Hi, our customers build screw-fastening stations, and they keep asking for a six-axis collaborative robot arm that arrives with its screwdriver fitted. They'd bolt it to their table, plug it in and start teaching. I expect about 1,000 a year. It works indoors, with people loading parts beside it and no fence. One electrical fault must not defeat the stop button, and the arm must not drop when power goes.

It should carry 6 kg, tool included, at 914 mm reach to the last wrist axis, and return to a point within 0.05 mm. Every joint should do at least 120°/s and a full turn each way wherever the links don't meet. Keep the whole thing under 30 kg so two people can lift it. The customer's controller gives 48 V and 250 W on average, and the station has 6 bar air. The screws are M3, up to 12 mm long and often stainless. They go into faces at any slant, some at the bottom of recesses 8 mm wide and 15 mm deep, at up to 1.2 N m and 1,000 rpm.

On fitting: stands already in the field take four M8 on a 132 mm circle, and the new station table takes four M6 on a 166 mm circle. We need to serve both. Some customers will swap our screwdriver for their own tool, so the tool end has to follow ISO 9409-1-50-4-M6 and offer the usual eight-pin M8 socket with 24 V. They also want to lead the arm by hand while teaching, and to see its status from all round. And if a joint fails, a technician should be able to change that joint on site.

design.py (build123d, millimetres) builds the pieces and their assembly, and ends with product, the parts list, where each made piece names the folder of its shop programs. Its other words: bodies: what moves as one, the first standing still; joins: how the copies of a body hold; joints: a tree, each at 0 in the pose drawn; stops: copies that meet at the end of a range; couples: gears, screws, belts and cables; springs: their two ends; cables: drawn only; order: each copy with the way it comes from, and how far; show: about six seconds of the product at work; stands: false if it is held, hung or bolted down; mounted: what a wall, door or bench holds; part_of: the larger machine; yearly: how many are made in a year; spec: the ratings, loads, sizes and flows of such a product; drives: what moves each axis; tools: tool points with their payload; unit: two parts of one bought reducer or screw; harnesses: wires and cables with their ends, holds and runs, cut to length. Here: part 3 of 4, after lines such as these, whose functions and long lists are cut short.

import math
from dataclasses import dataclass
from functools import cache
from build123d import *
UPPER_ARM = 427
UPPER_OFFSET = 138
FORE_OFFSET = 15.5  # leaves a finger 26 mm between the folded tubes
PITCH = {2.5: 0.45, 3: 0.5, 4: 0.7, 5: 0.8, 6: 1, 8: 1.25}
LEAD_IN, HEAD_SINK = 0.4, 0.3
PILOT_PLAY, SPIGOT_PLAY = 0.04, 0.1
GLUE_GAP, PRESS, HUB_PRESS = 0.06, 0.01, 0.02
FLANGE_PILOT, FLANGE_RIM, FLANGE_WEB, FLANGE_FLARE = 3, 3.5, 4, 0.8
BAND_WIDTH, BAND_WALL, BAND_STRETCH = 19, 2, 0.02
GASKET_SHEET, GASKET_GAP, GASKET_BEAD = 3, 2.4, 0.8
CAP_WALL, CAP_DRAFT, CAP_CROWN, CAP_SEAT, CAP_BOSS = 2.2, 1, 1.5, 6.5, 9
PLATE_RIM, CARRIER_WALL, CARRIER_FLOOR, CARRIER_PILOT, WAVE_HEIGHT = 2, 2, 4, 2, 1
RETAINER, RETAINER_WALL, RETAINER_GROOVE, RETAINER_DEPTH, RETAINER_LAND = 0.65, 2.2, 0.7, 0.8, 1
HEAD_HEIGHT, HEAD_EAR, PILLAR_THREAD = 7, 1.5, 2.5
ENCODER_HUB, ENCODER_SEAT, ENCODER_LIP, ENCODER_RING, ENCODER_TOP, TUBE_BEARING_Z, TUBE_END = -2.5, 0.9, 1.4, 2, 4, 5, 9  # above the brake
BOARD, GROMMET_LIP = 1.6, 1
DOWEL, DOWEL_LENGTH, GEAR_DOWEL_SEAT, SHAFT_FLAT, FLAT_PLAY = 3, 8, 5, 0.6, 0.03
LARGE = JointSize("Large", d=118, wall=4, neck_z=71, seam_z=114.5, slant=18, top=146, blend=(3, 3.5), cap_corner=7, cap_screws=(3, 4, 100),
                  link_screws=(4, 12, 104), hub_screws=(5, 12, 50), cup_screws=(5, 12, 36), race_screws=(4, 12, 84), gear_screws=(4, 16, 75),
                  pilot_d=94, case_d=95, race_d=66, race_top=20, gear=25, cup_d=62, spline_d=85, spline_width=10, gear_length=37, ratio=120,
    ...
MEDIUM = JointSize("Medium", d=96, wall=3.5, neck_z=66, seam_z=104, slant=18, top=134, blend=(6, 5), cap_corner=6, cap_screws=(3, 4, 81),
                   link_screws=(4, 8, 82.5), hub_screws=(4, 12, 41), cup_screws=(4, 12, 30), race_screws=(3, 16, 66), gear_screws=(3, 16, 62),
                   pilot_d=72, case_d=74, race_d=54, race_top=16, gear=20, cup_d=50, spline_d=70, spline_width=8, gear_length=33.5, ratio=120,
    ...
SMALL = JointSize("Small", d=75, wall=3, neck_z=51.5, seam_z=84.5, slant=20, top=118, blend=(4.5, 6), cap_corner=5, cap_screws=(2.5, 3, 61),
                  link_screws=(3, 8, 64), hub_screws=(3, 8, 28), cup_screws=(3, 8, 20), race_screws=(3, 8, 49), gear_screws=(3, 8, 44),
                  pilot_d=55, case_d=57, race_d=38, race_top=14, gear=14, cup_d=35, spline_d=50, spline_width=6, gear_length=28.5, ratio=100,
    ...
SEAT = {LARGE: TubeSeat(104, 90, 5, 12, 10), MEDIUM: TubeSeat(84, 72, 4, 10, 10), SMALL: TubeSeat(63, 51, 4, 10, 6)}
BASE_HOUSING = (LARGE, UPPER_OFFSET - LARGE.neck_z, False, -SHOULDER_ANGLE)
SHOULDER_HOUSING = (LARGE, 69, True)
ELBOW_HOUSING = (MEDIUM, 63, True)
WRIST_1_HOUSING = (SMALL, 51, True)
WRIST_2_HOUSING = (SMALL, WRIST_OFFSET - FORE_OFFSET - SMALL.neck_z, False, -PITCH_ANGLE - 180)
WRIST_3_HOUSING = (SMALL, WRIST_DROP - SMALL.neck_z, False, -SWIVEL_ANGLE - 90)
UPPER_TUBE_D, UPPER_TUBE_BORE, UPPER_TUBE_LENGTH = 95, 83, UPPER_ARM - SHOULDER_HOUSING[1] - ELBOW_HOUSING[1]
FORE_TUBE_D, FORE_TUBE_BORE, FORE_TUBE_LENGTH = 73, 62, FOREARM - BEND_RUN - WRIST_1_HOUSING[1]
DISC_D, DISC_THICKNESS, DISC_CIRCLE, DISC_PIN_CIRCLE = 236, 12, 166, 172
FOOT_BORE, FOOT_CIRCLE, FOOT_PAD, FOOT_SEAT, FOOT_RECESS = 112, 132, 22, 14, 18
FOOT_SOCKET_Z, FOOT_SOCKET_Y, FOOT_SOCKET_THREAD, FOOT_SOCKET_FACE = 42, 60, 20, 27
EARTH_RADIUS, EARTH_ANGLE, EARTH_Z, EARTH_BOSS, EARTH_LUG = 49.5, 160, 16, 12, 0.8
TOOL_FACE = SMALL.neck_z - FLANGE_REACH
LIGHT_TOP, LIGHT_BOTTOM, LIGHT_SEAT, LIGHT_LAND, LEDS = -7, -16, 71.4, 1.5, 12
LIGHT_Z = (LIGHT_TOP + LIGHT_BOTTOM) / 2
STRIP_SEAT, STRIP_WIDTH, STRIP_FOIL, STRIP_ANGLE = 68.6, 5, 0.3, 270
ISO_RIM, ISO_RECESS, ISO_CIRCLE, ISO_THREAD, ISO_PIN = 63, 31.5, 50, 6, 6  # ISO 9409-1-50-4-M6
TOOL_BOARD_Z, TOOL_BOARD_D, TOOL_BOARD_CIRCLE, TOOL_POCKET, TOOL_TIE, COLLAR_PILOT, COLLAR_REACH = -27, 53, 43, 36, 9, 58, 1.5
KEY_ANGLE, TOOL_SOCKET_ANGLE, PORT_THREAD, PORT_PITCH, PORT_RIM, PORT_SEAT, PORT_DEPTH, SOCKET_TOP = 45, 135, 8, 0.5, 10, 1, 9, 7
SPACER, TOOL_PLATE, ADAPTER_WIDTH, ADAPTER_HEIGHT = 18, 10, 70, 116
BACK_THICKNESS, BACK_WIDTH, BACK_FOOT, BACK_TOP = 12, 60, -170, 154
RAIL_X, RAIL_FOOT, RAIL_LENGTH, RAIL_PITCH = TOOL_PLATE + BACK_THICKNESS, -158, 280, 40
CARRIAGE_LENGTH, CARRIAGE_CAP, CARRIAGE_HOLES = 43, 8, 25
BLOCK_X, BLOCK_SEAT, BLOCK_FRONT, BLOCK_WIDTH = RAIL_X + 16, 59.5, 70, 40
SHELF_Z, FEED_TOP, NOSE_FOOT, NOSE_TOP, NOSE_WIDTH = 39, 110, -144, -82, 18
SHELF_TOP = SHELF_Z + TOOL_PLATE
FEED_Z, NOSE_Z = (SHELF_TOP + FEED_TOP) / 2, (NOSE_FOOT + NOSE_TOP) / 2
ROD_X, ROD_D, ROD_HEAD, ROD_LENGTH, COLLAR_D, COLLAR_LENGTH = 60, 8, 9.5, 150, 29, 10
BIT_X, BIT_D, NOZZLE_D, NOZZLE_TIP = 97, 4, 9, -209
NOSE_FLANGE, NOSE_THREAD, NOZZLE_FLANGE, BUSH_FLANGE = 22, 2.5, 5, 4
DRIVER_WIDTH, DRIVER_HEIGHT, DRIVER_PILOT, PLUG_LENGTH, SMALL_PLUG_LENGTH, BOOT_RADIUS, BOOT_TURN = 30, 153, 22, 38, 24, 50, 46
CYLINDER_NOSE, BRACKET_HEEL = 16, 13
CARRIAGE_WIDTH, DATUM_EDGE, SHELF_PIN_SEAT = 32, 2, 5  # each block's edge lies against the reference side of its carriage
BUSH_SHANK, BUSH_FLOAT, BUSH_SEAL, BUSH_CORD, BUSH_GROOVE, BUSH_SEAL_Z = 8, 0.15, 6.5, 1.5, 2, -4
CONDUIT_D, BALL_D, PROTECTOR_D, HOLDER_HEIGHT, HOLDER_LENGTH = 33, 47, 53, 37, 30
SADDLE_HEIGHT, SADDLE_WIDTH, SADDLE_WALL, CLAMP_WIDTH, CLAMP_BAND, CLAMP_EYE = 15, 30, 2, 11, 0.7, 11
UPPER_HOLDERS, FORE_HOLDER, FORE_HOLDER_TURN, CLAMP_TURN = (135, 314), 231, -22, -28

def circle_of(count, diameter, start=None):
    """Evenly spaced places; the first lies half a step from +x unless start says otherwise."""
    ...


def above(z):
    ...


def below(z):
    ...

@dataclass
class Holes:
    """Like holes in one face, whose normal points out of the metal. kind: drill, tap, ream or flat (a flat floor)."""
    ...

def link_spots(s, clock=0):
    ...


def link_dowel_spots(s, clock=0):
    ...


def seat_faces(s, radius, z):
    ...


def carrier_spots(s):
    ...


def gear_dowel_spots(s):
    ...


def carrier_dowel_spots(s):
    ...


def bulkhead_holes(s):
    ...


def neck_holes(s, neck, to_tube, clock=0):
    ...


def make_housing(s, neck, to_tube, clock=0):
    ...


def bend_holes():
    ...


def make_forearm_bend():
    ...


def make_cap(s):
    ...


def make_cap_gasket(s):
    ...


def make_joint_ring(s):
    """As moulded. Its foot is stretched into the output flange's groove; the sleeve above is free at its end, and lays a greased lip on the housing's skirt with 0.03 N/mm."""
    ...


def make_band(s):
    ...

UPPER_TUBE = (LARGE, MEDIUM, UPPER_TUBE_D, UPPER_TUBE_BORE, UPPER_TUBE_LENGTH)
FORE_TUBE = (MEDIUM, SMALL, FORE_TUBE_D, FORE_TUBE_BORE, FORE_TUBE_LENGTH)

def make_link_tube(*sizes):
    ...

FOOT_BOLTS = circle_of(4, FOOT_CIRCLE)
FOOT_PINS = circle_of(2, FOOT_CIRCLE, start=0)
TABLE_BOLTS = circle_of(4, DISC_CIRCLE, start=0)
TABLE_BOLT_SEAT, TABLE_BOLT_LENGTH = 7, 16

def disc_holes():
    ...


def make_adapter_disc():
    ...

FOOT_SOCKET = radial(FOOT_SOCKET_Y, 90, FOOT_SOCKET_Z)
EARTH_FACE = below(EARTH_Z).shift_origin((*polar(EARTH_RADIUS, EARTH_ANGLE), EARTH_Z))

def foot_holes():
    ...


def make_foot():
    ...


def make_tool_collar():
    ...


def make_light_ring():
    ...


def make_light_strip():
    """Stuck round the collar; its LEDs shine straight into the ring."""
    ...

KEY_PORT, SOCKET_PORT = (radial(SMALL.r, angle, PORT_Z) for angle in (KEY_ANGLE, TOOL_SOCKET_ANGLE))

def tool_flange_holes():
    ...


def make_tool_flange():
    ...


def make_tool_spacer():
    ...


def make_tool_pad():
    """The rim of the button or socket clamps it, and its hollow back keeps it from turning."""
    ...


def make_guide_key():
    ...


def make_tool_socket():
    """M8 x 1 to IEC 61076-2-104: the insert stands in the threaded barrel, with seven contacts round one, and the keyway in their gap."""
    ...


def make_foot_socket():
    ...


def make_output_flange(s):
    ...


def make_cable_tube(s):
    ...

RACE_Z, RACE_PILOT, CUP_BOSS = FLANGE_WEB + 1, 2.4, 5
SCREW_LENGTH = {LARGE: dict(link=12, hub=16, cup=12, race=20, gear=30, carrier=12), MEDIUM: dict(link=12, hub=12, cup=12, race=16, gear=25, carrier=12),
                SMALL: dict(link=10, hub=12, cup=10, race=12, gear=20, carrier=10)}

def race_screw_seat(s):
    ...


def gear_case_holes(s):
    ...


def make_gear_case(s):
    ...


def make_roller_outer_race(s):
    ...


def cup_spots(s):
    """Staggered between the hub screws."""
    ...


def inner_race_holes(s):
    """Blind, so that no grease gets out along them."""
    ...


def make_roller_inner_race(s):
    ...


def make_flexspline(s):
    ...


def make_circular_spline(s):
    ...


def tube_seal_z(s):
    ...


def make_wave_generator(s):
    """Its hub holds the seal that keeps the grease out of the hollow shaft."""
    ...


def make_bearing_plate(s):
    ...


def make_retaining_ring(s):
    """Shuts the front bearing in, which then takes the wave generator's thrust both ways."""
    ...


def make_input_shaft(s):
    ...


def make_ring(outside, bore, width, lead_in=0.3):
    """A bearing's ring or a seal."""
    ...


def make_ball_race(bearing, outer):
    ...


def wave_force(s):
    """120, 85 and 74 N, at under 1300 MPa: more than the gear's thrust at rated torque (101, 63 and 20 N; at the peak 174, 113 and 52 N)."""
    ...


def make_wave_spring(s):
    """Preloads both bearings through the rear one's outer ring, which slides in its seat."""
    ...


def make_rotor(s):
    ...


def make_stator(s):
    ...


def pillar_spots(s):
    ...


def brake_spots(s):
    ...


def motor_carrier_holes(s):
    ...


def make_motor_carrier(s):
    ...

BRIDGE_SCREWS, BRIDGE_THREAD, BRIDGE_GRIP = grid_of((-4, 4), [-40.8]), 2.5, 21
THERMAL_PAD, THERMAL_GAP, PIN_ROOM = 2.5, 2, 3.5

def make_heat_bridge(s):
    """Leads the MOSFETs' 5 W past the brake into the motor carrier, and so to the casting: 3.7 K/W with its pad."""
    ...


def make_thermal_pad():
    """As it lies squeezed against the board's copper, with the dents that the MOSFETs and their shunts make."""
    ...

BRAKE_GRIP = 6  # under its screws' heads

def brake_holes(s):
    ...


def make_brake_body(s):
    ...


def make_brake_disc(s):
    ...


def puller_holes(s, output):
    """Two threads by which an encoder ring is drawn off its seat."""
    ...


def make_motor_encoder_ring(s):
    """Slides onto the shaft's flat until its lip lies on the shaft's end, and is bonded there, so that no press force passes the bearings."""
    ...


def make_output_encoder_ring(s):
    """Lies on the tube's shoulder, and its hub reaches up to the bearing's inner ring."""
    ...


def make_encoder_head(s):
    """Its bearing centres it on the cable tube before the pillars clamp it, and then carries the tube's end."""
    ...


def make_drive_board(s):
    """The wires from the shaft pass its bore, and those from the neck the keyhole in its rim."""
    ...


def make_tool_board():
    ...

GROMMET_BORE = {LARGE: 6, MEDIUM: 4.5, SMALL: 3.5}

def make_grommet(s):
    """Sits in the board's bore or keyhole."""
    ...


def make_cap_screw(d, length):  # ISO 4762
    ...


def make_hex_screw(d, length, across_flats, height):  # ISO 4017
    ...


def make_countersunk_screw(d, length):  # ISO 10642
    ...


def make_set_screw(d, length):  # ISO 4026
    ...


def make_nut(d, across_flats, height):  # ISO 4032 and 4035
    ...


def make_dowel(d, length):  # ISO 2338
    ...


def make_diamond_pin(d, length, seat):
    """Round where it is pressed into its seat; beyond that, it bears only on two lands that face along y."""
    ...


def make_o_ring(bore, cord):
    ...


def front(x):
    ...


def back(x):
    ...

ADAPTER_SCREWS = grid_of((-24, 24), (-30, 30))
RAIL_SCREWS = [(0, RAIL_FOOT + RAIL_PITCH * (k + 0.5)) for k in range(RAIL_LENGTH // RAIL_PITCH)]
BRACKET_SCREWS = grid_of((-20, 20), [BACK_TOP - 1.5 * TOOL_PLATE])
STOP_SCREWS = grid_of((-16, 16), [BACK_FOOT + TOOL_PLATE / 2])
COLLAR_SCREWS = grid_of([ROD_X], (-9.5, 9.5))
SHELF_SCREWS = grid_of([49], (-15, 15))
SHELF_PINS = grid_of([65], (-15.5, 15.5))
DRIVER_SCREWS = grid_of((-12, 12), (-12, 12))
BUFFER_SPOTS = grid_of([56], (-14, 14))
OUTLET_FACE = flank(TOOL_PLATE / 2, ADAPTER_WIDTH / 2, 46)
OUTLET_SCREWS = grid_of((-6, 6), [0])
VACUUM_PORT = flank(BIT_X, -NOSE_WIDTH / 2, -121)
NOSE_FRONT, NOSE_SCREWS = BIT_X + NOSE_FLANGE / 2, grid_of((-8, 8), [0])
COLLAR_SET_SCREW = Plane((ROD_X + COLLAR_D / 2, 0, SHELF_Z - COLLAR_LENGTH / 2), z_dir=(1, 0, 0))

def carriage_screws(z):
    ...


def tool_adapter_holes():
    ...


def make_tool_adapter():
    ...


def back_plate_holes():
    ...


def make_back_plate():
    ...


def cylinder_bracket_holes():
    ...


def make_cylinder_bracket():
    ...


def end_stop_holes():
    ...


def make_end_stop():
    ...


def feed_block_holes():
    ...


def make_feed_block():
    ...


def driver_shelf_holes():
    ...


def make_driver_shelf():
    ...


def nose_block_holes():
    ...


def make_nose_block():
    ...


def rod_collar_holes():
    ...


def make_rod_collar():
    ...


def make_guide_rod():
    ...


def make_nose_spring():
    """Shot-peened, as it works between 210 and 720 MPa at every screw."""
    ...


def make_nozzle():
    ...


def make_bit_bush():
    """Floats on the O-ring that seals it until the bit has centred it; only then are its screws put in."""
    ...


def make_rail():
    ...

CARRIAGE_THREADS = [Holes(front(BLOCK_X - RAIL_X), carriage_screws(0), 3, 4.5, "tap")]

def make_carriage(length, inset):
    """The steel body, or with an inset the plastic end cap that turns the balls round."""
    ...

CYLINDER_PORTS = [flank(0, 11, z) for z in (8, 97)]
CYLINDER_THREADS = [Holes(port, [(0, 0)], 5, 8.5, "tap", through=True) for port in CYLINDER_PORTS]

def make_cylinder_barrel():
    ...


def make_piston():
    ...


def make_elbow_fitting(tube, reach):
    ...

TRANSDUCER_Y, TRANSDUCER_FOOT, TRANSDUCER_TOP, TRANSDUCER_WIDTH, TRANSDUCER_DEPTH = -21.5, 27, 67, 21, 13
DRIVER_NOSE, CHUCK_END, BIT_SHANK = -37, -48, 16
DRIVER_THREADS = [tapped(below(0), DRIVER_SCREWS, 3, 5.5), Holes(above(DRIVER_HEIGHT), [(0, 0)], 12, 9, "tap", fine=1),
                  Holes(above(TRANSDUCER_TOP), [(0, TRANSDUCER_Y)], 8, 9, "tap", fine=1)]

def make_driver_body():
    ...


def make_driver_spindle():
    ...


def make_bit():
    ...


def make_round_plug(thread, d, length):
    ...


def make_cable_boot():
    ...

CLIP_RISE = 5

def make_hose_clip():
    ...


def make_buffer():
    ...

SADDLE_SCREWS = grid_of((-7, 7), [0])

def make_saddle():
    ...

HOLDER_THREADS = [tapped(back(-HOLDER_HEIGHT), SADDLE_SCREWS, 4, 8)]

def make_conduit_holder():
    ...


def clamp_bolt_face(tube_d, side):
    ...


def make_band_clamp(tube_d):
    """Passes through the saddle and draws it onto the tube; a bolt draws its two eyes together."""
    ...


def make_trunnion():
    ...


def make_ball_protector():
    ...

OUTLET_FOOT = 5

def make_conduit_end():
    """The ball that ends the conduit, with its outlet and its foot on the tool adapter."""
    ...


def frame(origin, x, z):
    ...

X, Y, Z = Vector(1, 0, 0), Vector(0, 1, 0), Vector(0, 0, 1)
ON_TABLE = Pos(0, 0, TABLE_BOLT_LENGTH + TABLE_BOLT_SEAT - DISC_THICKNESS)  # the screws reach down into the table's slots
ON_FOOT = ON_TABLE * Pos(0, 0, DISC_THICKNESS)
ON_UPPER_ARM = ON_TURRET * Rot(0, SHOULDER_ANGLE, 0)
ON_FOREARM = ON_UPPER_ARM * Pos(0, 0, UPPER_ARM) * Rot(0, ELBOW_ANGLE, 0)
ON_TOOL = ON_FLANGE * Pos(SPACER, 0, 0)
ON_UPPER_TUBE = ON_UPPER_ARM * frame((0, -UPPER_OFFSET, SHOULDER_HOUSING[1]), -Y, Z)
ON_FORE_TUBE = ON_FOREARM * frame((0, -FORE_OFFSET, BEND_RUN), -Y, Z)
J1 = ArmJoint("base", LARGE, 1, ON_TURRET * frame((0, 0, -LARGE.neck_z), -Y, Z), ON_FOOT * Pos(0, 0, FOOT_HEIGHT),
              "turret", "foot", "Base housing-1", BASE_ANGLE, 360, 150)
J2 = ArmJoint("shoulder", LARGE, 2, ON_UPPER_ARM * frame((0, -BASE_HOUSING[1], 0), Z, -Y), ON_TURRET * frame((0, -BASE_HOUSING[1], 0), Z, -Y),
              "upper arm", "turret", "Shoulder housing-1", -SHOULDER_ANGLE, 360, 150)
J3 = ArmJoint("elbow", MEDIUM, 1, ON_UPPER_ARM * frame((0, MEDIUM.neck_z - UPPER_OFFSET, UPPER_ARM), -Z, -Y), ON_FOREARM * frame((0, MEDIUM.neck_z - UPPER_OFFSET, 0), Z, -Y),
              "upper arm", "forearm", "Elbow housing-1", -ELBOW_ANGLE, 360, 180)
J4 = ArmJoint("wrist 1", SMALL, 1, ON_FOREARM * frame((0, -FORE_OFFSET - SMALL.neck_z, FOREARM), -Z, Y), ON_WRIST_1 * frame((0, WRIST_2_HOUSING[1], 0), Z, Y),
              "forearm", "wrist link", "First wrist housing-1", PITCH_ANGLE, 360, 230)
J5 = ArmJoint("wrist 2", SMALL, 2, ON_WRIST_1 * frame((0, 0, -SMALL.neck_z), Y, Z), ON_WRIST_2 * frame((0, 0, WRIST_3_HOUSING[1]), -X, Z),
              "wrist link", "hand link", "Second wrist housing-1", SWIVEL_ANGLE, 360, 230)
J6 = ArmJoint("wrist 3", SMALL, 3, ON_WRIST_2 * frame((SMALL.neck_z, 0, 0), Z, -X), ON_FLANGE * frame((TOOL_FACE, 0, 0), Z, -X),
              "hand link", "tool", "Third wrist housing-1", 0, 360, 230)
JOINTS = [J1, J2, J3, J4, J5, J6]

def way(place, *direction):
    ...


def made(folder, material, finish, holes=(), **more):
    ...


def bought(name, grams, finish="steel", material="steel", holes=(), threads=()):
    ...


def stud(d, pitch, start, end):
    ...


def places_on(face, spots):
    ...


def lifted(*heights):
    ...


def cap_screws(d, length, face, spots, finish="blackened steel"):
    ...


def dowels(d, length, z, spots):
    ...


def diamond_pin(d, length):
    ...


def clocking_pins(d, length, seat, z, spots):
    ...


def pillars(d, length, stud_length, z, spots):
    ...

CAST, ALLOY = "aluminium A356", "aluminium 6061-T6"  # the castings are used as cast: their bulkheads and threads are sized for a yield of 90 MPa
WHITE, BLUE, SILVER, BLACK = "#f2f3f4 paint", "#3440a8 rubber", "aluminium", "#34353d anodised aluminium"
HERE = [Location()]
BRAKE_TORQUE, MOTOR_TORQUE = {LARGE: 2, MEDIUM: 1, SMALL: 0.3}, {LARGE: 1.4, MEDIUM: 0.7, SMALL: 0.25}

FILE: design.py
@cache
def joint_kit(s):
    """role: (what carries it, what builds it, places in the joint, entry in the list of pieces)"""
    size = s.name.lower()
    pick = lambda *three: three[(LARGE, MEDIUM, SMALL).index(s)]
    gear = f"strain wave gear set, high-torque cup type, size {s.gear}, {s.ratio}:1, cam, boss and dowel holes to order"
    roller = (f"sealed crossed roller bearing {s.tube_d} x {s.case_d} x {s.race_top - RACE_Z}, with mounting holes, "
              + pick("RU66 section, C 17.5 kN, C0 22.3 kN, static moment 736 N m", "C 5.8 kN, C0 9 kN, static moment 243 N m", "C 4.7 kN, C0 6.1 kN, static moment 116 N m"))
    motor = f"frameless servo motor {s.motor_d} x {s.motor_length}, 48 V {pick(440, 260, 100)} W, {MOTOR_TORQUE[s]} N m"
    brake = f"spring-applied disc brake 48 V {pick(8, 6, 4)} W, {BRAKE_TORQUE[s]} N m"
    encoder = f"dual magnetic ring encoder {s.head_d}, with bearing seat, 17 and 20 bit, 3.3 V"
    tube_ball = bought("sealed ball bearing {}, {} x {} x {}".format(*s.tube_bearing), pick(3, 2, 1))
    wave = bought(f"wave spring for a {s.bearing_d} bore, free {s.wave[2]}, {wave_force(s)} N at {WAVE_HEIGHT}", pick(1.1, 0.8, 0.5), material="spring steel") | {"flexible": True}
    ball = lambda grams: {"bought": f"BEARING {s.bearing[0]}"} if s is not LARGE else bought("ball bearing 6806, 30 x 42 x 7", grams)
    case = ("steel C45", "blackened steel") if s is LARGE else ("aluminium 7075-T6", SILVER)
    bearings, length = lifted(s.front_bearing_z, s.floor_z), SCREW_LENGTH[s]
    cap_thread, cap_spots = s.cap_screws[0], circle_of(*s.cap_screws[1:])
    retainer = {
        "retaining ring": ("housing", lambda: make_retaining_ring(s), lifted(s.front_bearing_top),
                           bought(f"spiral retaining ring for a {s.bearing_d} bore, {RETAINER} thick", 1.3, material="spring steel") | {"flexible": True})}
    cooling = {
        "heat bridge": ("housing", lambda: make_heat_bridge(s), HERE, made("heat_bridge", "aluminium 6063-T6", SILVER)),
        "bridge screw": ("housing", *cap_screws(BRIDGE_THREAD, BRIDGE_GRIP + CARRIER_FLOOR, above(s.brake_z + BRIDGE_GRIP), BRIDGE_SCREWS)),
        "thermal pad": ("housing", make_thermal_pad, lifted(s.board_z - THERMAL_GAP),
                        bought(f"self-adhesive thermal gap pad, putty type, insulating, {THERMAL_PAD} thick, conductivity 6", 1.7, "grey rubber", "silicone"))}
    return (retainer if s.retained else {}) | (cooling if s is LARGE else {}) | {
        "output flange": ("output", lambda: make_output_flange(s), HERE, made(f"{size}_output_flange", "aluminium 7075-T6", SILVER)),
        "joint ring": ("output", lambda: make_joint_ring(s), HERE, made(f"{size}_joint_ring", "rubber NBR", BLUE)),
        "cable tube": ("output", lambda: make_cable_tube(s), HERE, made(f"{size}_cable_tube", "stainless steel 420", "stainless steel")),
        "inner race": ("output", lambda: make_roller_inner_race(s), HERE, bought(roller, pick(350, 180, 70), holes=inner_race_holes(s))),
        "flexspline": ("output", lambda: make_flexspline(s), HERE, bought(gear, pick(105, 70, 24))),
        "output encoder ring": ("output", lambda: make_output_encoder_ring(s), HERE, bought(encoder, pick(7, 5, 3), "blackened steel", holes=puller_holes(s, True))),
        "tube bearing inner ring": ("output", lambda: make_ball_race(s.tube_bearing, False), lifted(s.brake_top + TUBE_BEARING_Z), tube_ball),
        "dowel": ("output", *dowels(DOWEL, DOWEL_LENGTH, FLANGE_RIM - DOWEL_LENGTH, link_dowel_spots(s))),
        "link screw": ("output", *cap_screws(s.link_screws[0], length["link"], above(FLANGE_WEB), link_spots(s))),
        "hub screw": ("output", *cap_screws(s.hub_screws[0], length["hub"], below(-FLANGE_PILOT), circle_of(*s.hub_screws[1:]))),
        "cup screw": ("output", *cap_screws(s.cup_screws[0], length["cup"], above(s.race_top - 1 + CUP_BOSS), cup_spots(s))),
        "input shaft": ("rotor", lambda: make_input_shaft(s), HERE, made(f"{size}_input_shaft", "alloy steel 42CrMo4", "steel")),
        "wave generator": ("rotor", lambda: make_wave_generator(s), HERE, bought(gear, pick(143, 97, 29))),
        "rotor": ("rotor", lambda: make_rotor(s), HERE, bought(motor, pick(160, 75, 30))),
        "bearing inner ring": ("rotor", lambda: make_ball_race(s.bearing, False), bearings, ball(10)),
        "tube seal": ("rotor", lambda: make_ring(s.tube_seal[0] + 0.1, s.tube_d - GLUE_GAP, s.tube_seal[1]), lifted(tube_seal_z(s)),
                      bought(f"radial shaft seal {s.tube_d} x {s.tube_seal[0]} x {s.tube_seal[1]}", pick(2, 1.5, 1), "black rubber", "rubber NBR")),
        "brake disc": ("rotor", lambda: make_brake_disc(s), HERE, bought(brake, pick(35, 30, 15))),
        "motor encoder ring": ("rotor", lambda: make_motor_encoder_ring(s), HERE, bought(encoder, pick(22, 18, 12), "blackened steel", holes=puller_holes(s, False))),
        "outer race": ("housing", lambda: make_roller_outer_race(s), HERE, bought(roller, pick(400, 170, 85))),
        "O-ring": ("housing", lambda: make_o_ring(s.race_d + 4, 1), lifted(s.race_top - 0.4), {"bought": f"ORING {s.race_d + 4}x1", "material": "rubber NBR"}),
        "gear case": ("housing", lambda: make_gear_case(s), HERE, made(f"{size}_gear_case", *case, gear_case_holes(s))),
        "circular spline": ("housing", lambda: make_circular_spline(s), HERE, bought(gear, pick(180, 120, 42))),
        "bearing plate": ("housing", lambda: make_bearing_plate(s), HERE, made(f"{size}_bearing_plate", ALLOY, SILVER)),
        "shaft seal": ("housing", lambda: make_ring(s.seal[0] + 0.1, s.shaft_d, s.seal[1]), lifted(s.spline_top + 1),
                       bought(f"radial shaft seal {s.shaft_d} x {s.seal[0]} x {s.seal[1]}", pick(3, 3, 1), "black rubber", "rubber NBR")),
        "bearing outer ring": ("housing", lambda: make_ball_race(s.bearing, True), bearings, ball(16)),
        "wave spring": ("housing", lambda: make_wave_spring(s), lifted(s.floor_z + s.bearing_width), wave),
        "gear dowel": ("housing", *clocking_pins(*s.gear_dowel, GEAR_DOWEL_SEAT, s.spline_z, gear_dowel_spots(s))),
        "carrier dowel": ("housing", *clocking_pins(DOWEL, 2 * DOWEL, DOWEL, s.land_z, carrier_dowel_spots(s))),
        "motor carrier": ("housing", lambda: make_motor_carrier(s), HERE, made(f"{size}_motor_carrier", ALLOY, SILVER, motor_carrier_holes(s))),
        "stator": ("housing", lambda: make_stator(s), HERE, bought(motor, pick(560, 300, 110), "copper")),
        "brake": ("housing", lambda: make_brake_body(s), HERE, bought(brake, pick(290, 240, 120), "blackened steel", holes=brake_holes(s))),
        "encoder head": ("housing", lambda: make_encoder_head(s), HERE, bought(encoder, pick(16, 14, 9), SILVER, "aluminium")),
        "tube bearing outer ring": ("housing", lambda: make_ball_race(s.tube_bearing, True), lifted(s.brake_top + TUBE_BEARING_Z), tube_ball),
        "drive board": ("housing", lambda: make_drive_board(s), lifted(s.board_z), made(f"{pick('arm', 'elbow', 'wrist')}_drive_board", "FR4", "green plastic")),
        "grommet": ("housing", lambda: make_grommet(s), places_on(above(s.board_z), [(0, 0), (s.keyhole_x, 0)]),
                    bought(f"slit grommet {GROMMET_BORE[s]} x {s.board_bore} x {BOARD}", pick(1.1, 0.9, 0.3), "black rubber", "rubber")),
        "cap gasket": ("housing", lambda: make_cap_gasket(s), [s.rim.offset((GASKET_GAP - GASKET_SHEET) / 2).location], made(f"{size}_cap_gasket", "silicone", "#f2f3f4 rubber")),
        "cap": ("housing", lambda: make_cap(s), HERE, made(f"{size}_cap", "PC-ABS V0", "#f2f3f4 plastic")),
        "race screw": ("housing", *cap_screws(s.race_screws[0], length["race"], below(race_screw_seat(s)), circle_of(*s.race_screws[1:], start=0))),
        "gear screw": ("housing", lambda: make_countersunk_screw(s.gear_screws[0], length["gear"]), places_on(above(s.carrier_z - HEAD_SINK), circle_of(*s.gear_screws[1:])),
                       {"bought": f"ISO10642 M{s.gear_screws[0]}x{length['gear']}", "finish": "blackened steel"}),
        "carrier screw": ("housing", *cap_screws(s.gear_screws[0], length["carrier"], above(s.flange_top), carrier_spots(s))),
        "brake screw": ("housing", *cap_screws(3, BRAKE_GRIP + CARRIER_FLOOR, above(s.brake_z + BRAKE_GRIP), brake_spots(s))),
        "board pillar": ("housing", *pillars(PILLAR_THREAD, s.board_pillar, 6, s.brake_top + HEAD_EAR, pillar_spots(s))),
        "board screw": ("housing", *cap_screws(PILLAR_THREAD, 6, above(s.board_top), pillar_spots(s))),
        "cap pillar": ("housing", *pillars(cap_thread, s.top - CAP_BOSS - s.flange_top, s.carrier_flange - 0.5, s.flange_top, cap_spots)),
        "cap screw": ("housing", *cap_screws(cap_thread, 8, above(s.top - CAP_SEAT), cap_spots, "stainless steel")),
    }


def has(joint, role):
    """The last joint's link screws are longer: they pass through the tool collar."""
    return role in joint_kit(joint.size) and not (joint is J6 and role == "link screw")


def copies(s, role):
    _, make, places, _ = joint_kit(s)[role]
    shape = make()
    return [j.housing * place * shape for j in JOINTS if j.size is s and has(j, role) for place in places]


def names(joint, *roles):
    counts = {role: len(joint_kit(joint.size)[role][2]) for role in roles if has(joint, role)}
    return [f"{joint.size.name} {role}-{(joint.number - 1) * count + k + 1}" for role, count in counts.items() for k in range(count)]


def numbered(piece, count, first=1):
    return [f"{piece}-{first + k}" for k in range(count)]


def tube_screw_places(tube, s, z):
    return [tube * face.location for face in seat_faces(s, s.r - BAND_WALL - HEAD_SINK, z)]


TUBE_ENDS = [(ON_UPPER_TUBE, LARGE, 0), (ON_UPPER_TUBE, MEDIUM, UPPER_TUBE_LENGTH - BAND_WIDTH), (ON_FORE_TUBE, MEDIUM, 0), (ON_FORE_TUBE, SMALL, FORE_TUBE_LENGTH - BAND_WIDTH)]
TUBE_SCREWS = [tube_screw_places(tube, s, z + BAND_WIDTH / 2) for tube, s, z in TUBE_ENDS]
BANDS = [tube * Pos(0, 0, z) for tube, _, z in TUBE_ENDS]
CLAMP_RINGS = [ON_UPPER_ARM * frame((0, -UPPER_OFFSET, z), -X, Z) for z in UPPER_HOLDERS] + [ON_FOREARM * frame((0, -FORE_OFFSET, FORE_HOLDER), -X, Z) * Rot(0, 0, FORE_HOLDER_TURN)]
CLAMPS = [ring * Pos(0, 0, side * (CLAMP_WIDTH + 1) / 2) for ring in CLAMP_RINGS for side in (-1, 1)]
CLAMPED = [UPPER_TUBE_D] * 4 + [FORE_TUBE_D] * 2
SADDLES = [ring * Pos(d / 2, 0, 0) for ring, d in zip(CLAMP_RINGS, CLAMPED[::2])]

HOLDERS = [saddle * Pos(SADDLE_HEIGHT + HOLDER_HEIGHT, 0, 0) for saddle in SADDLES]
ELBOW_BALL = ON_UPPER_ARM * Plane((-29, -95, UPPER_ARM + 83), z_dir=(0.85, 0.45, 0.3)).location
FOOT_BALL = ON_TABLE * Plane((-112, -24, 48), z_dir=(0.4, -0.8, 0.45)).location
ON_CYLINDER, ON_DRIVER = ON_TOOL * Pos(ROD_X, 0, BACK_TOP), ON_TOOL * Pos(BIT_X, 0, SHELF_TOP)
ON_SHELF_PINS = [ON_TOOL * place for place in places_on(below(SHELF_TOP + SHELF_PIN_SEAT), SHELF_PINS)]
ON_BOOT = ON_DRIVER * Pos(0, 0, DRIVER_HEIGHT + PLUG_LENGTH) * Rot(0, 0, 205)
HOSE_CLIP = ON_TOOL * Pos(RAIL_X + 7, -BACK_WIDTH / 2 - CLIP_RISE, BACK_TOP - 15)
AIR_REACH, VACUUM_REACH = 22, 22
AIR_FITTINGS = [ON_CYLINDER * port.location * Rot(0, 0, turn) for port, turn in zip(CYLINDER_PORTS, (-20, -160))]
VACUUM_FITTING = ON_TOOL * VACUUM_PORT.location * Rot(0, 0, -15)


def screws_on(base, d, length, face, spots):
    return [base * place * make_cap_screw(d, length) for place in places_on(face, spots)]


if __name__ == "__main__":
    carriage, carriage_cap, saddle, holder = make_carriage(CARRIAGE_LENGTH, 0), make_carriage(CARRIAGE_CAP, 0.4), make_saddle(), make_conduit_holder()
    upper_clamp, fore_clamp = make_band_clamp(UPPER_TUBE_D), make_band_clamp(FORE_TUBE_D)
    assembly = Compound(children=[
        ON_TABLE * make_adapter_disc(),  # Adapter disc-1
        *screws_on(ON_TABLE, 6, TABLE_BOLT_LENGTH, above(DISC_THICKNESS - TABLE_BOLT_SEAT), TABLE_BOLTS),  # Table screw
        ON_FOOT * make_foot(),  # Foot-1
        *[ON_FOOT * place * make_dowel(6, 12) for place in places_on(above(-7), FOOT_PINS)],  # Foot dowel
        *screws_on(ON_FOOT, 8, 25, above(FOOT_SEAT), FOOT_BOLTS),  # Foot screw
        ON_FOOT * FOOT_SOCKET.location * make_foot_socket(),  # Foot socket-1
        ON_FOOT * EARTH_FACE.offset(EARTH_LUG).location * make_cap_screw(4, 8),  # Earth screw-1
        J1.housing * make_housing(*BASE_HOUSING),  # Base housing-1
        J2.housing * make_housing(*SHOULDER_HOUSING),  # Shoulder housing-1
        ON_UPPER_TUBE * make_link_tube(*UPPER_TUBE),  # Upper arm tube-1
        J3.housing * make_housing(*ELBOW_HOUSING),  # Elbow housing-1
        J3.output * make_forearm_bend(),  # Forearm bend-1
        ON_FORE_TUBE * make_link_tube(*FORE_TUBE),  # Forearm tube-1
        J4.housing * make_housing(*WRIST_1_HOUSING),  # First wrist housing-1
        J5.housing * make_housing(*WRIST_2_HOUSING),  # Second wrist housing-1
        J6.housing * make_housing(*WRIST_3_HOUSING),  # Third wrist housing-1
        *[place * make_countersunk_screw(SEAT[LARGE].thread, SEAT[LARGE].length) for place in TUBE_SCREWS[0]],  # Root screw
        *[place * make_countersunk_screw(SEAT[MEDIUM].thread, SEAT[MEDIUM].length) for ring in TUBE_SCREWS[1:] for place in ring],  # Tube screw
        BANDS[0] * make_band(LARGE),  # Large band-1
        *[place * make_band(MEDIUM) for place in BANDS[1:3]],  # Medium band
        BANDS[3] * make_band(SMALL),  # Small band-1
        *copies(LARGE, "output flange"),  # Large output flange
        *copies(LARGE, "joint ring"),  # Large joint ring
        *copies(LARGE, "cable tube"),  # Large cable tube
        *copies(LARGE, "inner race"),  # Large inner race
        *copies(LARGE, "flexspline"),  # Large flexspline
        *copies(LARGE, "output encoder ring"),  # Large output encoder ring
        *copies(LARGE, "dowel"),  # Large dowel
        *copies(LARGE, "link screw"),  # Large link screw
        *copies(LARGE, "hub screw"),  # Large hub screw
        *copies(LARGE, "cup screw"),  # Large cup screw
        *copies(LARGE, "input shaft"),  # Large input shaft
        *copies(LARGE, "wave generator"),  # Large wave generator
        *copies(LARGE, "rotor"),  # Large rotor
        *copies(LARGE, "bearing inner ring"),  # Large bearing inner ring
        *copies(LARGE, "tube seal"),  # Large tube seal
        *copies(LARGE, "tube bearing inner ring"),  # Large tube bearing inner ring
        *copies(LARGE, "tube bearing outer ring"),  # Large tube bearing outer ring
        *copies(LARGE, "brake disc"),  # Large brake disc
        *copies(LARGE, "motor encoder ring"),  # Large motor encoder ring
        *copies(LARGE, "outer race"),  # Large outer race
        *copies(LARGE, "O-ring"),  # Large O-ring
        *copies(LARGE, "gear case"),  # Large gear case
        *copies(LARGE, "circular spline"),  # Large circular spline
        *copies(LARGE, "bearing plate"),  # Large bearing plate
        *copies(LARGE, "shaft seal"),  # Large shaft seal
        *copies(LARGE, "bearing outer ring"),  # Large bearing outer ring
        *copies(LARGE, "retaining ring"),  # Large retaining ring
        *copies(LARGE, "wave spring"),  # Large wave spring
        *copies(LARGE, "gear dowel"),  # Large gear dowel
        *copies(LARGE, "carrier dowel"),  # Large carrier dowel
        *copies(LARGE, "motor carrier"),  # Large motor carrier
        *copies(LARGE, "stator"),  # Large stator
        *copies(LARGE, "brake"),  # Large brake
        *copies(LARGE, "encoder head"),  # Large encoder head
        *copies(LARGE, "heat bridge"),  # Large heat bridge
        *copies(LARGE, "bridge screw"),  # Large bridge screw
        *copies(LARGE, "thermal pad"),  # Large thermal pad
        *copies(LARGE, "drive board"),  # Large drive board
        *copies(LARGE, "grommet"),  # Large grommet
        *copies(LARGE, "cap gasket"),  # Large cap gasket
        *copies(LARGE, "cap"),  # Large cap
        *copies(LARGE, "race screw"),  # Large race screw
        *copies(LARGE, "gear screw"),  # Large gear screw
        *copies(LARGE, "carrier screw"),  # Large carrier screw
        *copies(LARGE, "brake screw"),  # Large brake screw
        *copies(LARGE, "board pillar"),  # Large board pillar
        *copies(LARGE, "board screw"),  # Large board screw
        *copies(LARGE, "cap pillar"),  # Large cap pillar
        *copies(LARGE, "cap screw"),  # Large cap screw
        *copies(MEDIUM, "output flange"),  # Medium output flange
        *copies(MEDIUM, "joint ring"),  # Medium joint ring
        *copies(MEDIUM, "cable tube"),  # Medium cable tube
        *copies(MEDIUM, "inner race"),  # Medium inner race
        *copies(MEDIUM, "flexspline"),  # Medium flexspline
        *copies(MEDIUM, "output encoder ring"),  # Medium output encoder ring
        *copies(MEDIUM, "dowel"),  # Medium dowel
        *copies(MEDIUM, "link screw"),  # Medium link screw
        *copies(MEDIUM, "hub screw"),  # Medium hub screw
        *copies(MEDIUM, "cup screw"),  # Medium cup screw
        *copies(MEDIUM, "input shaft"),  # Medium input shaft
        *copies(MEDIUM, "wave generator"),  # Medium wave generator
        *copies(MEDIUM, "rotor"),  # Medium rotor
        *copies(MEDIUM, "bearing inner ring"),  # Medium bearing inner ring
        *copies(MEDIUM, "tube seal"),  # Medium tube seal
        *copies(MEDIUM, "tube bearing inner ring"),  # Medium tube bearing inner ring
        *copies(MEDIUM, "tube bearing outer ring"),  # Medium tube bearing outer ring
        *copies(MEDIUM, "brake disc"),  # Medium brake disc
        *copies(MEDIUM, "motor encoder ring"),  # Medium motor encoder ring
        *copies(MEDIUM, "outer race"),  # Medium outer race
        *copies(MEDIUM, "O-ring"),  # Medium O-ring
        *copies(MEDIUM, "gear case"),  # Medium gear case
        *copies(MEDIUM, "circular spline"),  # Medium circular spline
        *copies(MEDIUM, "bearing plate"),  # Medium bearing plate
        *copies(MEDIUM, "shaft seal"),  # Medium shaft seal
        *copies(MEDIUM, "bearing outer ring"),  # Medium bearing outer ring
        *copies(MEDIUM, "retaining ring"),  # Medium retaining ring
        *copies(MEDIUM, "wave spring"),  # Medium wave spring
        *copies(MEDIUM, "gear dowel"),  # Medium gear dowel
        *copies(MEDIUM, "carrier dowel"),  # Medium carrier dowel
        *copies(MEDIUM, "motor carrier"),  # Medium motor carrier
        *copies(MEDIUM, "stator"),  # Medium stator
        *copies(MEDIUM, "brake"),  # Medium brake
        *copies(MEDIUM, "encoder head"),  # Medium encoder head
        *copies(MEDIUM, "drive board"),  # Medium drive board
        *copies(MEDIUM, "grommet"),  # Medium grommet
        *copies(MEDIUM, "cap gasket"),  # Medium cap gasket
        *copies(MEDIUM, "cap"),  # Medium cap
        *copies(MEDIUM, "race screw"),  # Medium race screw
        *copies(MEDIUM, "gear screw"),  # Medium gear screw
        *copies(MEDIUM, "carrier screw"),  # Medium carrier screw
        *copies(MEDIUM, "brake screw"),  # Medium brake screw
        *copies(MEDIUM, "board pillar"),  # Medium board pillar
        *copies(MEDIUM, "board screw"),  # Medium board screw
        *copies(MEDIUM, "cap pillar"),  # Medium cap pillar
        *copies(MEDIUM, "cap screw"),  # Medium cap screw
        *copies(SMALL, "output flange"),  # Small output flange
        *copies(SMALL, "joint ring"),  # Small joint ring
        *copies(SMALL, "cable tube"),  # Small cable tube
        *copies(SMALL, "inner race"),  # Small inner race
        *copies(SMALL, "flexspline"),  # Small flexspline
        *copies(SMALL, "output encoder ring"),  # Small output encoder ring
        *copies(SMALL, "dowel"),  # Small dowel
        *copies(SMALL, "link screw"),  # Small link screw
        *copies(SMALL, "hub screw"),  # Small hub screw
        *copies(SMALL, "cup screw"),  # Small cup screw
        *copies(SMALL, "input shaft"),  # Small input shaft
        *copies(SMALL, "wave generator"),  # Small wave generator
        *copies(SMALL, "rotor"),  # Small rotor
        *copies(SMALL, "bearing inner ring"),  # Small bearing inner ring
        *copies(SMALL, "tube seal"),  # Small tube seal
        *copies(SMALL, "tube bearing inner ring"),  # Small tube bearing inner ring
        *copies(SMALL, "tube bearing outer ring"),  # Small tube bearing outer ring
        *copies(SMALL, "brake disc"),  # Small brake disc
        *copies(SMALL, "motor encoder ring"),  # Small motor encoder ring
        *copies(SMALL, "outer race"),  # Small outer race
        *copies(SMALL, "O-ring"),  # Small O-ring
        *copies(SMALL, "gear case"),  # Small gear case
        *copies(SMALL, "circular spline"),  # Small circular spline
        *copies(SMALL, "bearing plate"),  # Small bearing plate
        *copies(SMALL, "shaft seal"),  # Small shaft seal
        *copies(SMALL, "bearing outer ring"),  # Small bearing outer ring
        *copies(SMALL, "wave spring"),  # Small wave spring
        *copies(SMALL, "gear dowel"),  # Small gear dowel
        *copies(SMALL, "carrier dowel"),  # Small carrier dowel
        *copies(SMALL, "motor carrier"),  # Small motor carrier
        *copies(SMALL, "stator"),  # Small stator
        *copies(SMALL, "brake"),  # Small brake
        *copies(SMALL, "encoder head"),  # Small encoder head
        *copies(SMALL, "drive board"),  # Small drive board
        *copies(SMALL, "grommet"),  # Small grommet
        *copies(SMALL, "cap gasket"),  # Small cap gasket
        *copies(SMALL, "cap"),  # Small cap
        *copies(SMALL, "race screw"),  # Small race screw
        *copies(SMALL, "gear screw"),  # Small gear screw
        *copies(SMALL, "carrier screw"),  # Small carrier screw
        *copies(SMALL, "brake screw"),  # Small brake screw
        *copies(SMALL, "board pillar"),  # Small board pillar
        *copies(SMALL, "board screw"),  # Small board screw
        *copies(SMALL, "cap pillar"),  # Small cap pillar
        *copies(SMALL, "cap screw"),  # Small cap screw
        J6.output * make_tool_collar(),  # Tool collar-1
        J6.output * make_light_ring(),  # Light ring-1
        J6.output * make_tool_flange(),  # Tool flange-1
        *screws_on(J6.output, 3, 25, above(FLANGE_WEB), circle_of(*SMALL.link_screws[1:])),  # Tool flange screw
        J6.output * Pos(0, 0, TOOL_BOARD_Z) * make_tool_board(),  # Tool board-1
        *screws_on(J6.output, 2.5, 6, above(TOOL_BOARD_Z + BOARD), circle_of(3, TOOL_BOARD_CIRCLE)),  # Tool board screw
        J6.output * Pos(0, 0, LIGHT_Z) * make_light_strip(),  # Light strip-1
        *[J6.output * port.location * make_tool_pad() for port in (KEY_PORT, SOCKET_PORT)],  # Tool pad
        J6.output * KEY_PORT.location * make_guide_key(),  # Guiding button-1
        J6.output * SOCKET_PORT.location * make_tool_socket(),  # Tool socket-1
        J6.output * Pos(0, 0, TOOL_FACE) * make_tool_spacer(),  # Tool spacer-1
        ON_TOOL * make_tool_adapter(),  # Tool adapter-1
        ON_TOOL * front(-SPACER - 5).location * Pos(0, ISO_CIRCLE / 2) * make_dowel(ISO_PIN, 30),  # Tool dowel-1
        *screws_on(ON_TOOL, ISO_THREAD, 30, front(TOOL_PLATE - 6.5), circle_of(4, ISO_CIRCLE)),  # Adapter screw
        ON_TOOL * make_back_plate(),  # Back plate-1
        *screws_on(ON_TOOL, 5, 16, front(RAIL_X - 5.5), ADAPTER_SCREWS),  # Back plate screw
        ON_TOOL * Pos(RAIL_X, 0, 0) * make_rail(),  # Rail-1
        *screws_on(ON_TOOL, 3, 12, front(RAIL_X + 5.5), RAIL_SCREWS),  # Rail screw
        *[ON_TOOL * Pos(RAIL_X, 0, z) * carriage for z in (FEED_Z, NOSE_Z)],  # Carriage
        *[ON_TOOL * Pos(RAIL_X, 0, z + end * (CARRIAGE_LENGTH + CARRIAGE_CAP) / 2) * carriage_cap for z in (FEED_Z, NOSE_Z) for end in (-1, 1)],  # Carriage end
        ON_TOOL * make_cylinder_bracket(),  # Cylinder bracket-1
        ON_TOOL * make_end_stop(),  # End stop-1
        *screws_on(ON_TOOL, 4, 16, back(TOOL_PLATE + 4.5), BRACKET_SCREWS + STOP_SCREWS),  # Bracket screw
        *[ON_TOOL * place * make_buffer() for place in places_on(above(BACK_FOOT + TOOL_PLATE), BUFFER_SPOTS)],  # Buffer
        ON_CYLINDER * make_cylinder_barrel(),  # Cylinder-1
        ON_CYLINDER * make_piston(),  # Piston-1
        ON_CYLINDER * Pos(0, 0, -TOOL_PLATE - 8) * make_nut(CYLINDER_NOSE, 24, 8),  # Cylinder nut-1
        ON_TOOL * Pos(ROD_X, 0, FEED_TOP) * make_nut(6, 10, 3.2),  # Piston nut-1
        *[place * make_elbow_fitting(4, AIR_REACH) for place in AIR_FITTINGS],  # Air fitting
        ON_TOOL * make_feed_block(),  # Feed block-1
        ON_TOOL * make_nose_block(),  # Nose block-1
        *screws_on(ON_TOOL, 3, 25, front(BLOCK_SEAT), carriage_screws(FEED_Z) + carriage_screws(NOSE_Z)),  # Carriage screw
        ON_TOOL * make_driver_shelf(),  # Driver shelf-1
        ON_SHELF_PINS[0] * make_dowel(DOWEL, 2 * SHELF_PIN_SEAT),  # Shelf dowel-1
        ON_SHELF_PINS[1] * Rot(0, 0, 90) * make_diamond_pin(DOWEL, 2 * SHELF_PIN_SEAT, SHELF_PIN_SEAT),  # Shelf pin-1
        *screws_on(ON_TOOL, 4, 16, below(SHELF_Z + 4.5), SHELF_SCREWS),  # Shelf screw
        ON_TOOL * Pos(ROD_X, 0, SHELF_Z - COLLAR_LENGTH) * make_rod_collar(),  # Rod collar-1
        *screws_on(ON_TOOL, 4, 25, below(SHELF_Z - COLLAR_LENGTH + 4.5), COLLAR_SCREWS),  # Collar screw
        ON_TOOL * COLLAR_SET_SCREW.offset(8 - (COLLAR_D - ROD_HEAD + PILOT_PLAY) / 2).location * make_set_screw(4, 8),  # Set screw-1
        ON_TOOL * Pos(ROD_X, 0, SHELF_Z) * make_guide_rod(),  # Guide rod-1
        ON_TOOL * Pos(ROD_X, 0, NOSE_TOP) * make_nose_spring(),  # Nose spring-1
        ON_TOOL * Pos(BIT_X, 0, NOSE_FOOT) * make_nozzle(),  # Nozzle-1
        ON_TOOL * Pos(BIT_X, 0, NOSE_TOP) * make_bit_bush(),  # Bit bush-1
        ON_TOOL * Pos(BIT_X, 0, NOSE_TOP + BUSH_SEAL_Z) * make_o_ring(BUSH_SEAL, BUSH_CORD),  # Bush O-ring-1
        *screws_on(ON_TOOL * Pos(BIT_X, 0), NOSE_THREAD, 10, below(NOSE_FOOT - NOZZLE_FLANGE), NOSE_SCREWS),  # Nozzle screw
        *screws_on(ON_TOOL * Pos(BIT_X, 0), NOSE_THREAD, 8, above(NOSE_TOP + BUSH_FLANGE), NOSE_SCREWS),  # Bush screw
        HOSE_CLIP * make_hose_clip(),  # Hose clip-1
        VACUUM_FITTING * make_elbow_fitting(6, VACUUM_REACH),  # Vacuum fitting-1
        ON_DRIVER * make_driver_body(),  # Driver-1
        ON_DRIVER * make_driver_spindle(),  # Driver spindle-1
        ON_DRIVER * Pos(0, 0, CHUCK_END) * make_bit(),  # Bit-1
        *screws_on(ON_DRIVER, 3, 12, below(3.5 - TOOL_PLATE), DRIVER_SCREWS),  # Driver screw
        ON_DRIVER * Pos(0, 0, DRIVER_HEIGHT) * make_round_plug(12, 16, PLUG_LENGTH),  # Driver plug-1
        ON_BOOT * make_cable_boot(),  # Cable boot-1
        ON_DRIVER * Pos(0, TRANSDUCER_Y, TRANSDUCER_TOP) * make_round_plug(8, 10, SMALL_PLUG_LENGTH),  # Transducer plug-1
        *[place * saddle for place in SADDLES],  # Saddle
        *[place * holder for place in HOLDERS],  # Conduit holder
        *[screw for place in SADDLES for screw in screws_on(place, 4, 10, back(SADDLE_HEIGHT - SADDLE_WALL), SADDLE_SCREWS)],  # Holder screw
        *[place * upper_clamp for place in CLAMPS[:4]],  # Upper arm clamp
        *[place * fore_clamp for place in CLAMPS[4:]],  # Forearm clamp
        *[place * clamp_bolt_face(d, 1).location * make_hex_screw(5, 40, 8, 3.5) for place, d in zip(CLAMPS, CLAMPED)],  # Clamp screw
        *[place * clamp_bolt_face(d, -1).location * make_nut(5, 8, 4.7) for place, d in zip(CLAMPS, CLAMPED)],  # Clamp nut
        *[place * Rot(0, 0, CLAMP_TURN) * Pos(-d / 2 - 5.5, y) * make_trunnion() for place, d in zip(CLAMPS, CLAMPED) for y in (-CLAMP_EYE, CLAMP_EYE)],  # Trunnion
        *[place * make_ball_protector() for place in (ELBOW_BALL, FOOT_BALL)],  # Ball protector
        ON_TOOL * make_conduit_end(),  # Conduit end-1
        *screws_on(ON_TOOL, 4, 12, OUTLET_FACE.offset(OUTLET_FOOT), OUTLET_SCREWS),  # Conduit end screw
    ])


# ================================================================ the product
def all_pieces():
    screw = lambda size, finish="blackened steel": {"bought": f"ISO4762 {size}", "finish": finish}
    guide, cylinder = "miniature linear guide MGN15H, rail 280 with two carriages", "double-acting air cylinder 16 x 60, 6 bar"
    driver, plug = "servo screwdriver motor with torque transducer and magnet bit holder, 36 V 60 W, 1.2 N m, 1000 rpm", "M12 plug, 8 pins, with bend relief"
    housings = {"Base housing": BASE_HOUSING, "Shoulder housing": SHOULDER_HOUSING, "Elbow housing": ELBOW_HOUSING,
                "First wrist housing": WRIST_1_HOUSING, "Second wrist housing": WRIST_2_HOUSING, "Third wrist housing": WRIST_3_HOUSING}
    black = {"Tool adapter": tool_adapter_holes, "Back plate": back_plate_holes, "Cylinder bracket": cylinder_bracket_holes, "End stop": end_stop_holes,
             "Feed block": feed_block_holes, "Nose block": nose_block_holes, "Driver shelf": driver_shelf_holes}
    port_thread = stud(PORT_THREAD, PORT_PITCH, PORT_SEAT, -PORT_DEPTH)
    folder = lambda name: name.lower().replace(" ", "_")
    return {
        "Adapter disc": made("adapter_disc", ALLOY, SILVER, disc_holes()),
        "Foot": made("foot", CAST, "#b4b8bd paint", foot_holes()),
        **{name: made(folder(name), CAST, WHITE, bulkhead_holes(sizes[0]) + neck_holes(*sizes)) for name, sizes in housings.items()},
        "Forearm bend": made("forearm_bend", CAST, WHITE, bend_holes()),
        "Upper arm tube": made("upper_arm_tube", ALLOY, SILVER),
        "Forearm tube": made("forearm_tube", ALLOY, SILVER),
        **{f"{s.name} band": made(folder(f"{s.name} band"), "silicone", BLUE) for s in SEAT},
        **{f"{s.name} {role}": item[3] for s in SEAT for role, item in joint_kit(s).items()},
        "Tool collar": made("tool_collar", ALLOY, SILVER),
        "Light ring": made("light_ring", "acrylic", "#6df0b0 plastic"),
        "Tool flange": made("tool_flange", ALLOY, SILVER, tool_flange_holes()),
        "Tool spacer": made("tool_spacer", ALLOY, SILVER),
        "Tool pad": made("tool_pad", "PC-ABS V0", "black plastic"),
        "Tool board": made("tool_board", "FR4", "green plastic"),
        **{name: made(folder(name), ALLOY, BLACK, holes()) for name, holes in black.items()},
        "Rod collar": made("rod_collar", ALLOY, SILVER, rod_collar_holes()),
        "Guide rod": made("guide_rod", "stainless steel 303", "stainless steel"),
        "Nose spring": made("nose_spring", "stainless steel 304", "stainless steel"),
        "Nozzle": made("nozzle", "free-cutting steel 11SMnPb30", "blackened steel"),
        "Bit bush": made("bit_bush", "acetal (POM)", "black plastic"),
        "Saddle": made("saddle", "stainless steel 304", "stainless steel"),
        "Foot socket": bought("M23 panel socket with potted leads, 8 pins, 48 V 28 A", 45, "chrome", "brass", threads=stud(FOOT_SOCKET_THREAD, 1.5, 0, -9)),
        "Light strip": bought(f"self-adhesive flexible LED strip {STRIP_WIDTH} mm, {LEDS} LEDs, 24 V 1 W, with leads", 2, "white plastic", "PET") | {"flexible": True},
        "Guiding button": bought("sealed panel push button with leads, 24 V 50 mA", 3, "black plastic", "brass", threads=port_thread),
        "Tool socket": bought("M8 panel socket with potted leads, 8 pins, 30 V 1.5 A", 5, "chrome", "brass", [Holes(above(SOCKET_TOP), [(0, 0)], 8, 4.5, "tap", fine=1)], port_thread),
        "Rail": bought(guide, 300),
        "Carriage": bought(guide, 82, "blackened steel", holes=CARRIAGE_THREADS),
        "Carriage end": bought(guide, 5, "#1f9a5c plastic", "acetal (POM)"),
        "Buffer": bought("polyurethane buffer 11 x 16 with M4 stud", 3, "#cfc890 plastic", "TPU", threads=stud(4, PITCH[4], 0, -8)),
        "Cylinder": bought(cylinder, 105, "stainless steel", "stainless steel", CYLINDER_THREADS, stud(CYLINDER_NOSE, 1.5, 0, -19)),
        "Piston": bought(cylinder, 35, "chrome", threads=stud(6, PITCH[6], FEED_TOP + 6 - BACK_TOP, FEED_TOP - 10 - BACK_TOP)),
        "Air fitting": bought("throttle elbow fitting M5 for 4 mm tube", 8, "chrome", "brass", threads=stud(5, PITCH[5], 0, -4)),
        "Vacuum fitting": bought("push-in elbow fitting M5 for 6 mm tube", 6, "white plastic", "PBT-GF30", threads=stud(5, PITCH[5], 0, -4)),
        "Hose clip": bought("adhesive clip for 6 mm hose", 0.5, "white plastic", "PA6"),
        "Driver": bought(driver, 560, "#3d3f4b paint", "aluminium", DRIVER_THREADS),
        "Driver spindle": bought(driver, 20),
        "Bit": bought("cross bit PH1, 4 mm half-moon shank, hardened", 16),
        "Driver plug": bought(plug, 30, "chrome", "brass", threads=stud(12, 1, 0, -7)),
        "Cable boot": bought(plug, 4, "black rubber", "rubber"),
        "Transducer plug": bought("M8 plug, 4 pins", 10, "chrome", "brass", threads=stud(8, 1, 0, -7)),
        "Conduit holder": bought("hinged conduit holder, size 29", 35, "black plastic", "PA6", HOLDER_THREADS),
        "Upper arm clamp": bought("band clamp 92-97", 24, "stainless steel", "stainless steel") | {"flexible": True},
        "Forearm clamp": bought("band clamp 74-79", 20, "stainless steel", "stainless steel") | {"flexible": True},
        "Trunnion": bought("band clamp trunnion for M5", 4, "stainless steel", "stainless steel"),
        "Ball protector": bought("conduit ball protector, size 29", 20, "black plastic", "PA6"),
        "Conduit end": bought("conduit ball end with foot, size 29", 45, "black plastic", "PA6"),
        "Shelf dowel": {"bought": f"ISO2338 {DOWEL}x{2 * SHELF_PIN_SEAT}"}, "Shelf pin": diamond_pin(DOWEL, 2 * SHELF_PIN_SEAT),
        "Bush O-ring": {"bought": f"ORING {BUSH_SEAL}x{BUSH_CORD}", "material": "rubber NBR"},
        "Foot dowel": {"bought": "ISO2338 6x12"}, "Tool dowel": {"bought": "ISO2338 6x30"}, "Set screw": {"bought": "ISO4026 M4x8"},
        "Nozzle screw": screw("M2.5x10", "stainless steel"), "Bush screw": screw("M2.5x8"), "Root screw": {"bought": "ISO10642 M5x12"}, "Tube screw": {"bought": "ISO10642 M4x10"},
        "Cylinder nut": {"bought": "ISO4035 M16x1.5"}, "Piston nut": {"bought": "ISO4035 M6"},
        "Table screw": screw("M6x16", "zinc steel") | {"hosted": True}, "Foot screw": screw("M8x25", "zinc steel"), "Tool flange screw": screw("M3x25"), "Tool board screw": screw("M2.5x6"),
        "Earth screw": screw("M4x8", "zinc steel"), "Adapter screw": screw("M6x30"), "Back plate screw": screw("M5x16"), "Rail screw": screw("M3x12"), "Bracket screw": screw("M4x16"),
        "Carriage screw": screw("M3x25"), "Shelf screw": screw("M4x16"), "Collar screw": screw("M4x25"), "Driver screw": screw("M3x12"),
        "Clamp screw": {"bought": "ISO4017 M5x40", "finish": "stainless steel"}, "Clamp nut": {"bought": "ISO4032 M5", "finish": "stainless steel"},
        "Holder screw": screw("M4x10"), "Conduit end screw": screw("M4x12"),
    }


TUBE_SCREW_NAMES = [numbered("Root screw", 10), numbered("Tube screw", 10), numbered("Tube screw", 10, 11), numbered("Tube screw", 6, 21)]
BAND_NAMES = ["Large band-1", "Medium band-1", "Medium band-2", "Small band-1"]
CLAMP_NAMES = [numbered("Upper arm clamp", 2), numbered("Upper arm clamp", 2, 3), numbered("Forearm clamp", 2)]


def holder_names(k):
    return [f"Saddle-{k + 1}", f"Conduit holder-{k + 1}", *numbered("Holder screw", 2, 2 * k + 1), *CLAMP_NAMES[k],
            *numbered("Trunnion", 4, 4 * k + 1), *numbered("Clamp screw", 2, 2 * k + 1), *numbered("Clamp nut", 2, 2 * k + 1)]


def all_bodies():
    bodies = {
        "foot": ["Adapter disc-1", "Foot-1", "Ball protector-2"],
        "turret": [],
        "upper arm": ["Upper arm tube-1", "Ball protector-1", *BAND_NAMES[:2], *TUBE_SCREW_NAMES[0], *TUBE_SCREW_NAMES[1], *holder_names(0), *holder_names(1)],
        "forearm": ["Forearm bend-1", "Forearm tube-1", *BAND_NAMES[2:], *TUBE_SCREW_NAMES[2], *TUBE_SCREW_NAMES[3], *holder_names(2)],
        "wrist link": [],
        "hand link": [],
        "tool": ["Tool flange-1", "Tool collar-1", "Light ring-1", "Light strip-1", "Tool board-1", "Guiding button-1", "Tool socket-1", *numbered("Tool pad", 2),
                 "Tool spacer-1", "Tool adapter-1", "Tool dowel-1", "Back plate-1",
                 "Rail-1", "Cylinder bracket-1", "End stop-1", "Cylinder-1", "Cylinder nut-1", "Conduit end-1", "Hose clip-1", *numbered("Tool flange screw", 8),
                 *numbered("Tool board screw", 3), *numbered("Adapter screw", 4), *numbered("Back plate screw", 4), *numbered("Rail screw", len(RAIL_SCREWS)),
                 *numbered("Bracket screw", 4), *numbered("Buffer", 2), *numbered("Air fitting", 2), *numbered("Conduit end screw", 2)],
        "feed slide": ["Feed block-1", "Carriage-1", "Piston-1", "Piston nut-1", "Driver shelf-1", "Rod collar-1", "Set screw-1", "Guide rod-1", "Driver-1", "Driver plug-1",
                       "Cable boot-1", "Transducer plug-1", "Shelf dowel-1", "Shelf pin-1", *numbered("Carriage end", 2), *numbered("Carriage screw", 4), *numbered("Shelf screw", 2),
                       *numbered("Collar screw", 2), *numbered("Driver screw", 4)],
        "nose": ["Nose block-1", "Carriage-2", "Nozzle-1", "Bit bush-1", "Bush O-ring-1", "Vacuum fitting-1", *numbered("Nozzle screw", 2), *numbered("Bush screw", 2),
                 *numbered("Carriage end", 2, 3), *numbered("Carriage screw", 4, 5)],
        "spindle": ["Driver spindle-1", "Bit-1"],
    }
    for j in JOINTS:
        bodies[j.housing_body].append(j.housing_copy)
        for role, (carrier, *_) in joint_kit(j.size).items():
            bodies.setdefault({"housing": j.housing_body, "output": j.output_body, "rotor": f"{j.name} rotor"}[carrier], []).extend(names(j, role))
    return bodies


PRESSED = {"input shaft": ("bearing inner ring", "wave generator"), "bearing plate": ("shaft seal",), "wave generator": ("tube seal",),
           "inner race": ("cable tube",), "cable tube": ("output encoder ring",), "encoder head": ("tube bearing outer ring",), "gear case": ("gear dowel",)}

def all_joins():
    """Glue on round seats is retaining compound. All screws in the arm have sealing threadlocker and the gear's faces and the cam's flat have sealant; not listed"""
    joins = [["Foot dowel-1", "Adapter disc-1", "press"], ["Foot dowel-2", "Adapter disc-1", "press"], ["Tool dowel-1", "Tool adapter-1", "press"],
             ["Light strip-1", "Tool collar-1", "glue"], ["Bit-1", "Driver spindle-1", "magnet"],
             ["Hose clip-1", "Cylinder bracket-1", "glue"], ["Shelf dowel-1", "Feed block-1", "press"], ["Shelf pin-1", "Feed block-1", "press"]]
    for k, tube in enumerate(("Upper arm tube-1", "Upper arm tube-1", "Forearm tube-1")):
        joins += [[clamp, tube, "clamp"] for clamp in CLAMP_NAMES[k]]
    for j, neighbour in zip(JOINTS, ("Foot-1", J1.housing_copy, "Forearm bend-1", J5.housing_copy, J6.housing_copy, "Tool collar-1")):
        joins.append([*names(j, "dowel"), neighbour, "press"])
        joins += [[*names(j, a, b), "glue"] for a, b in (("rotor", "input shaft"), ("motor encoder ring", "input shaft"), ("stator", "motor carrier"), ("thermal pad", "heat bridge")) if has(j, a)]
        joins += [[part, *names(j, seat), "press"] for seat, parts in PRESSED.items() for part in names(j, *parts)]
        joins += [[names(j, "bearing outer ring")[0], *names(j, "bearing plate"), "press"], [*names(j, "carrier dowel"), j.housing_copy, "press"]]
    return joins


def put(what, place=None, direction=Z, travel=40):
    what = [what] if isinstance(what, str) else what
    return {"put": what, **({"from": way(place, *direction), "travel": travel} if place is not None else {})}


def built_aside(name, steps_aside, *way_in):
    return [{"group": name, "steps": steps_aside}, put(f"@{name}", *way_in)]
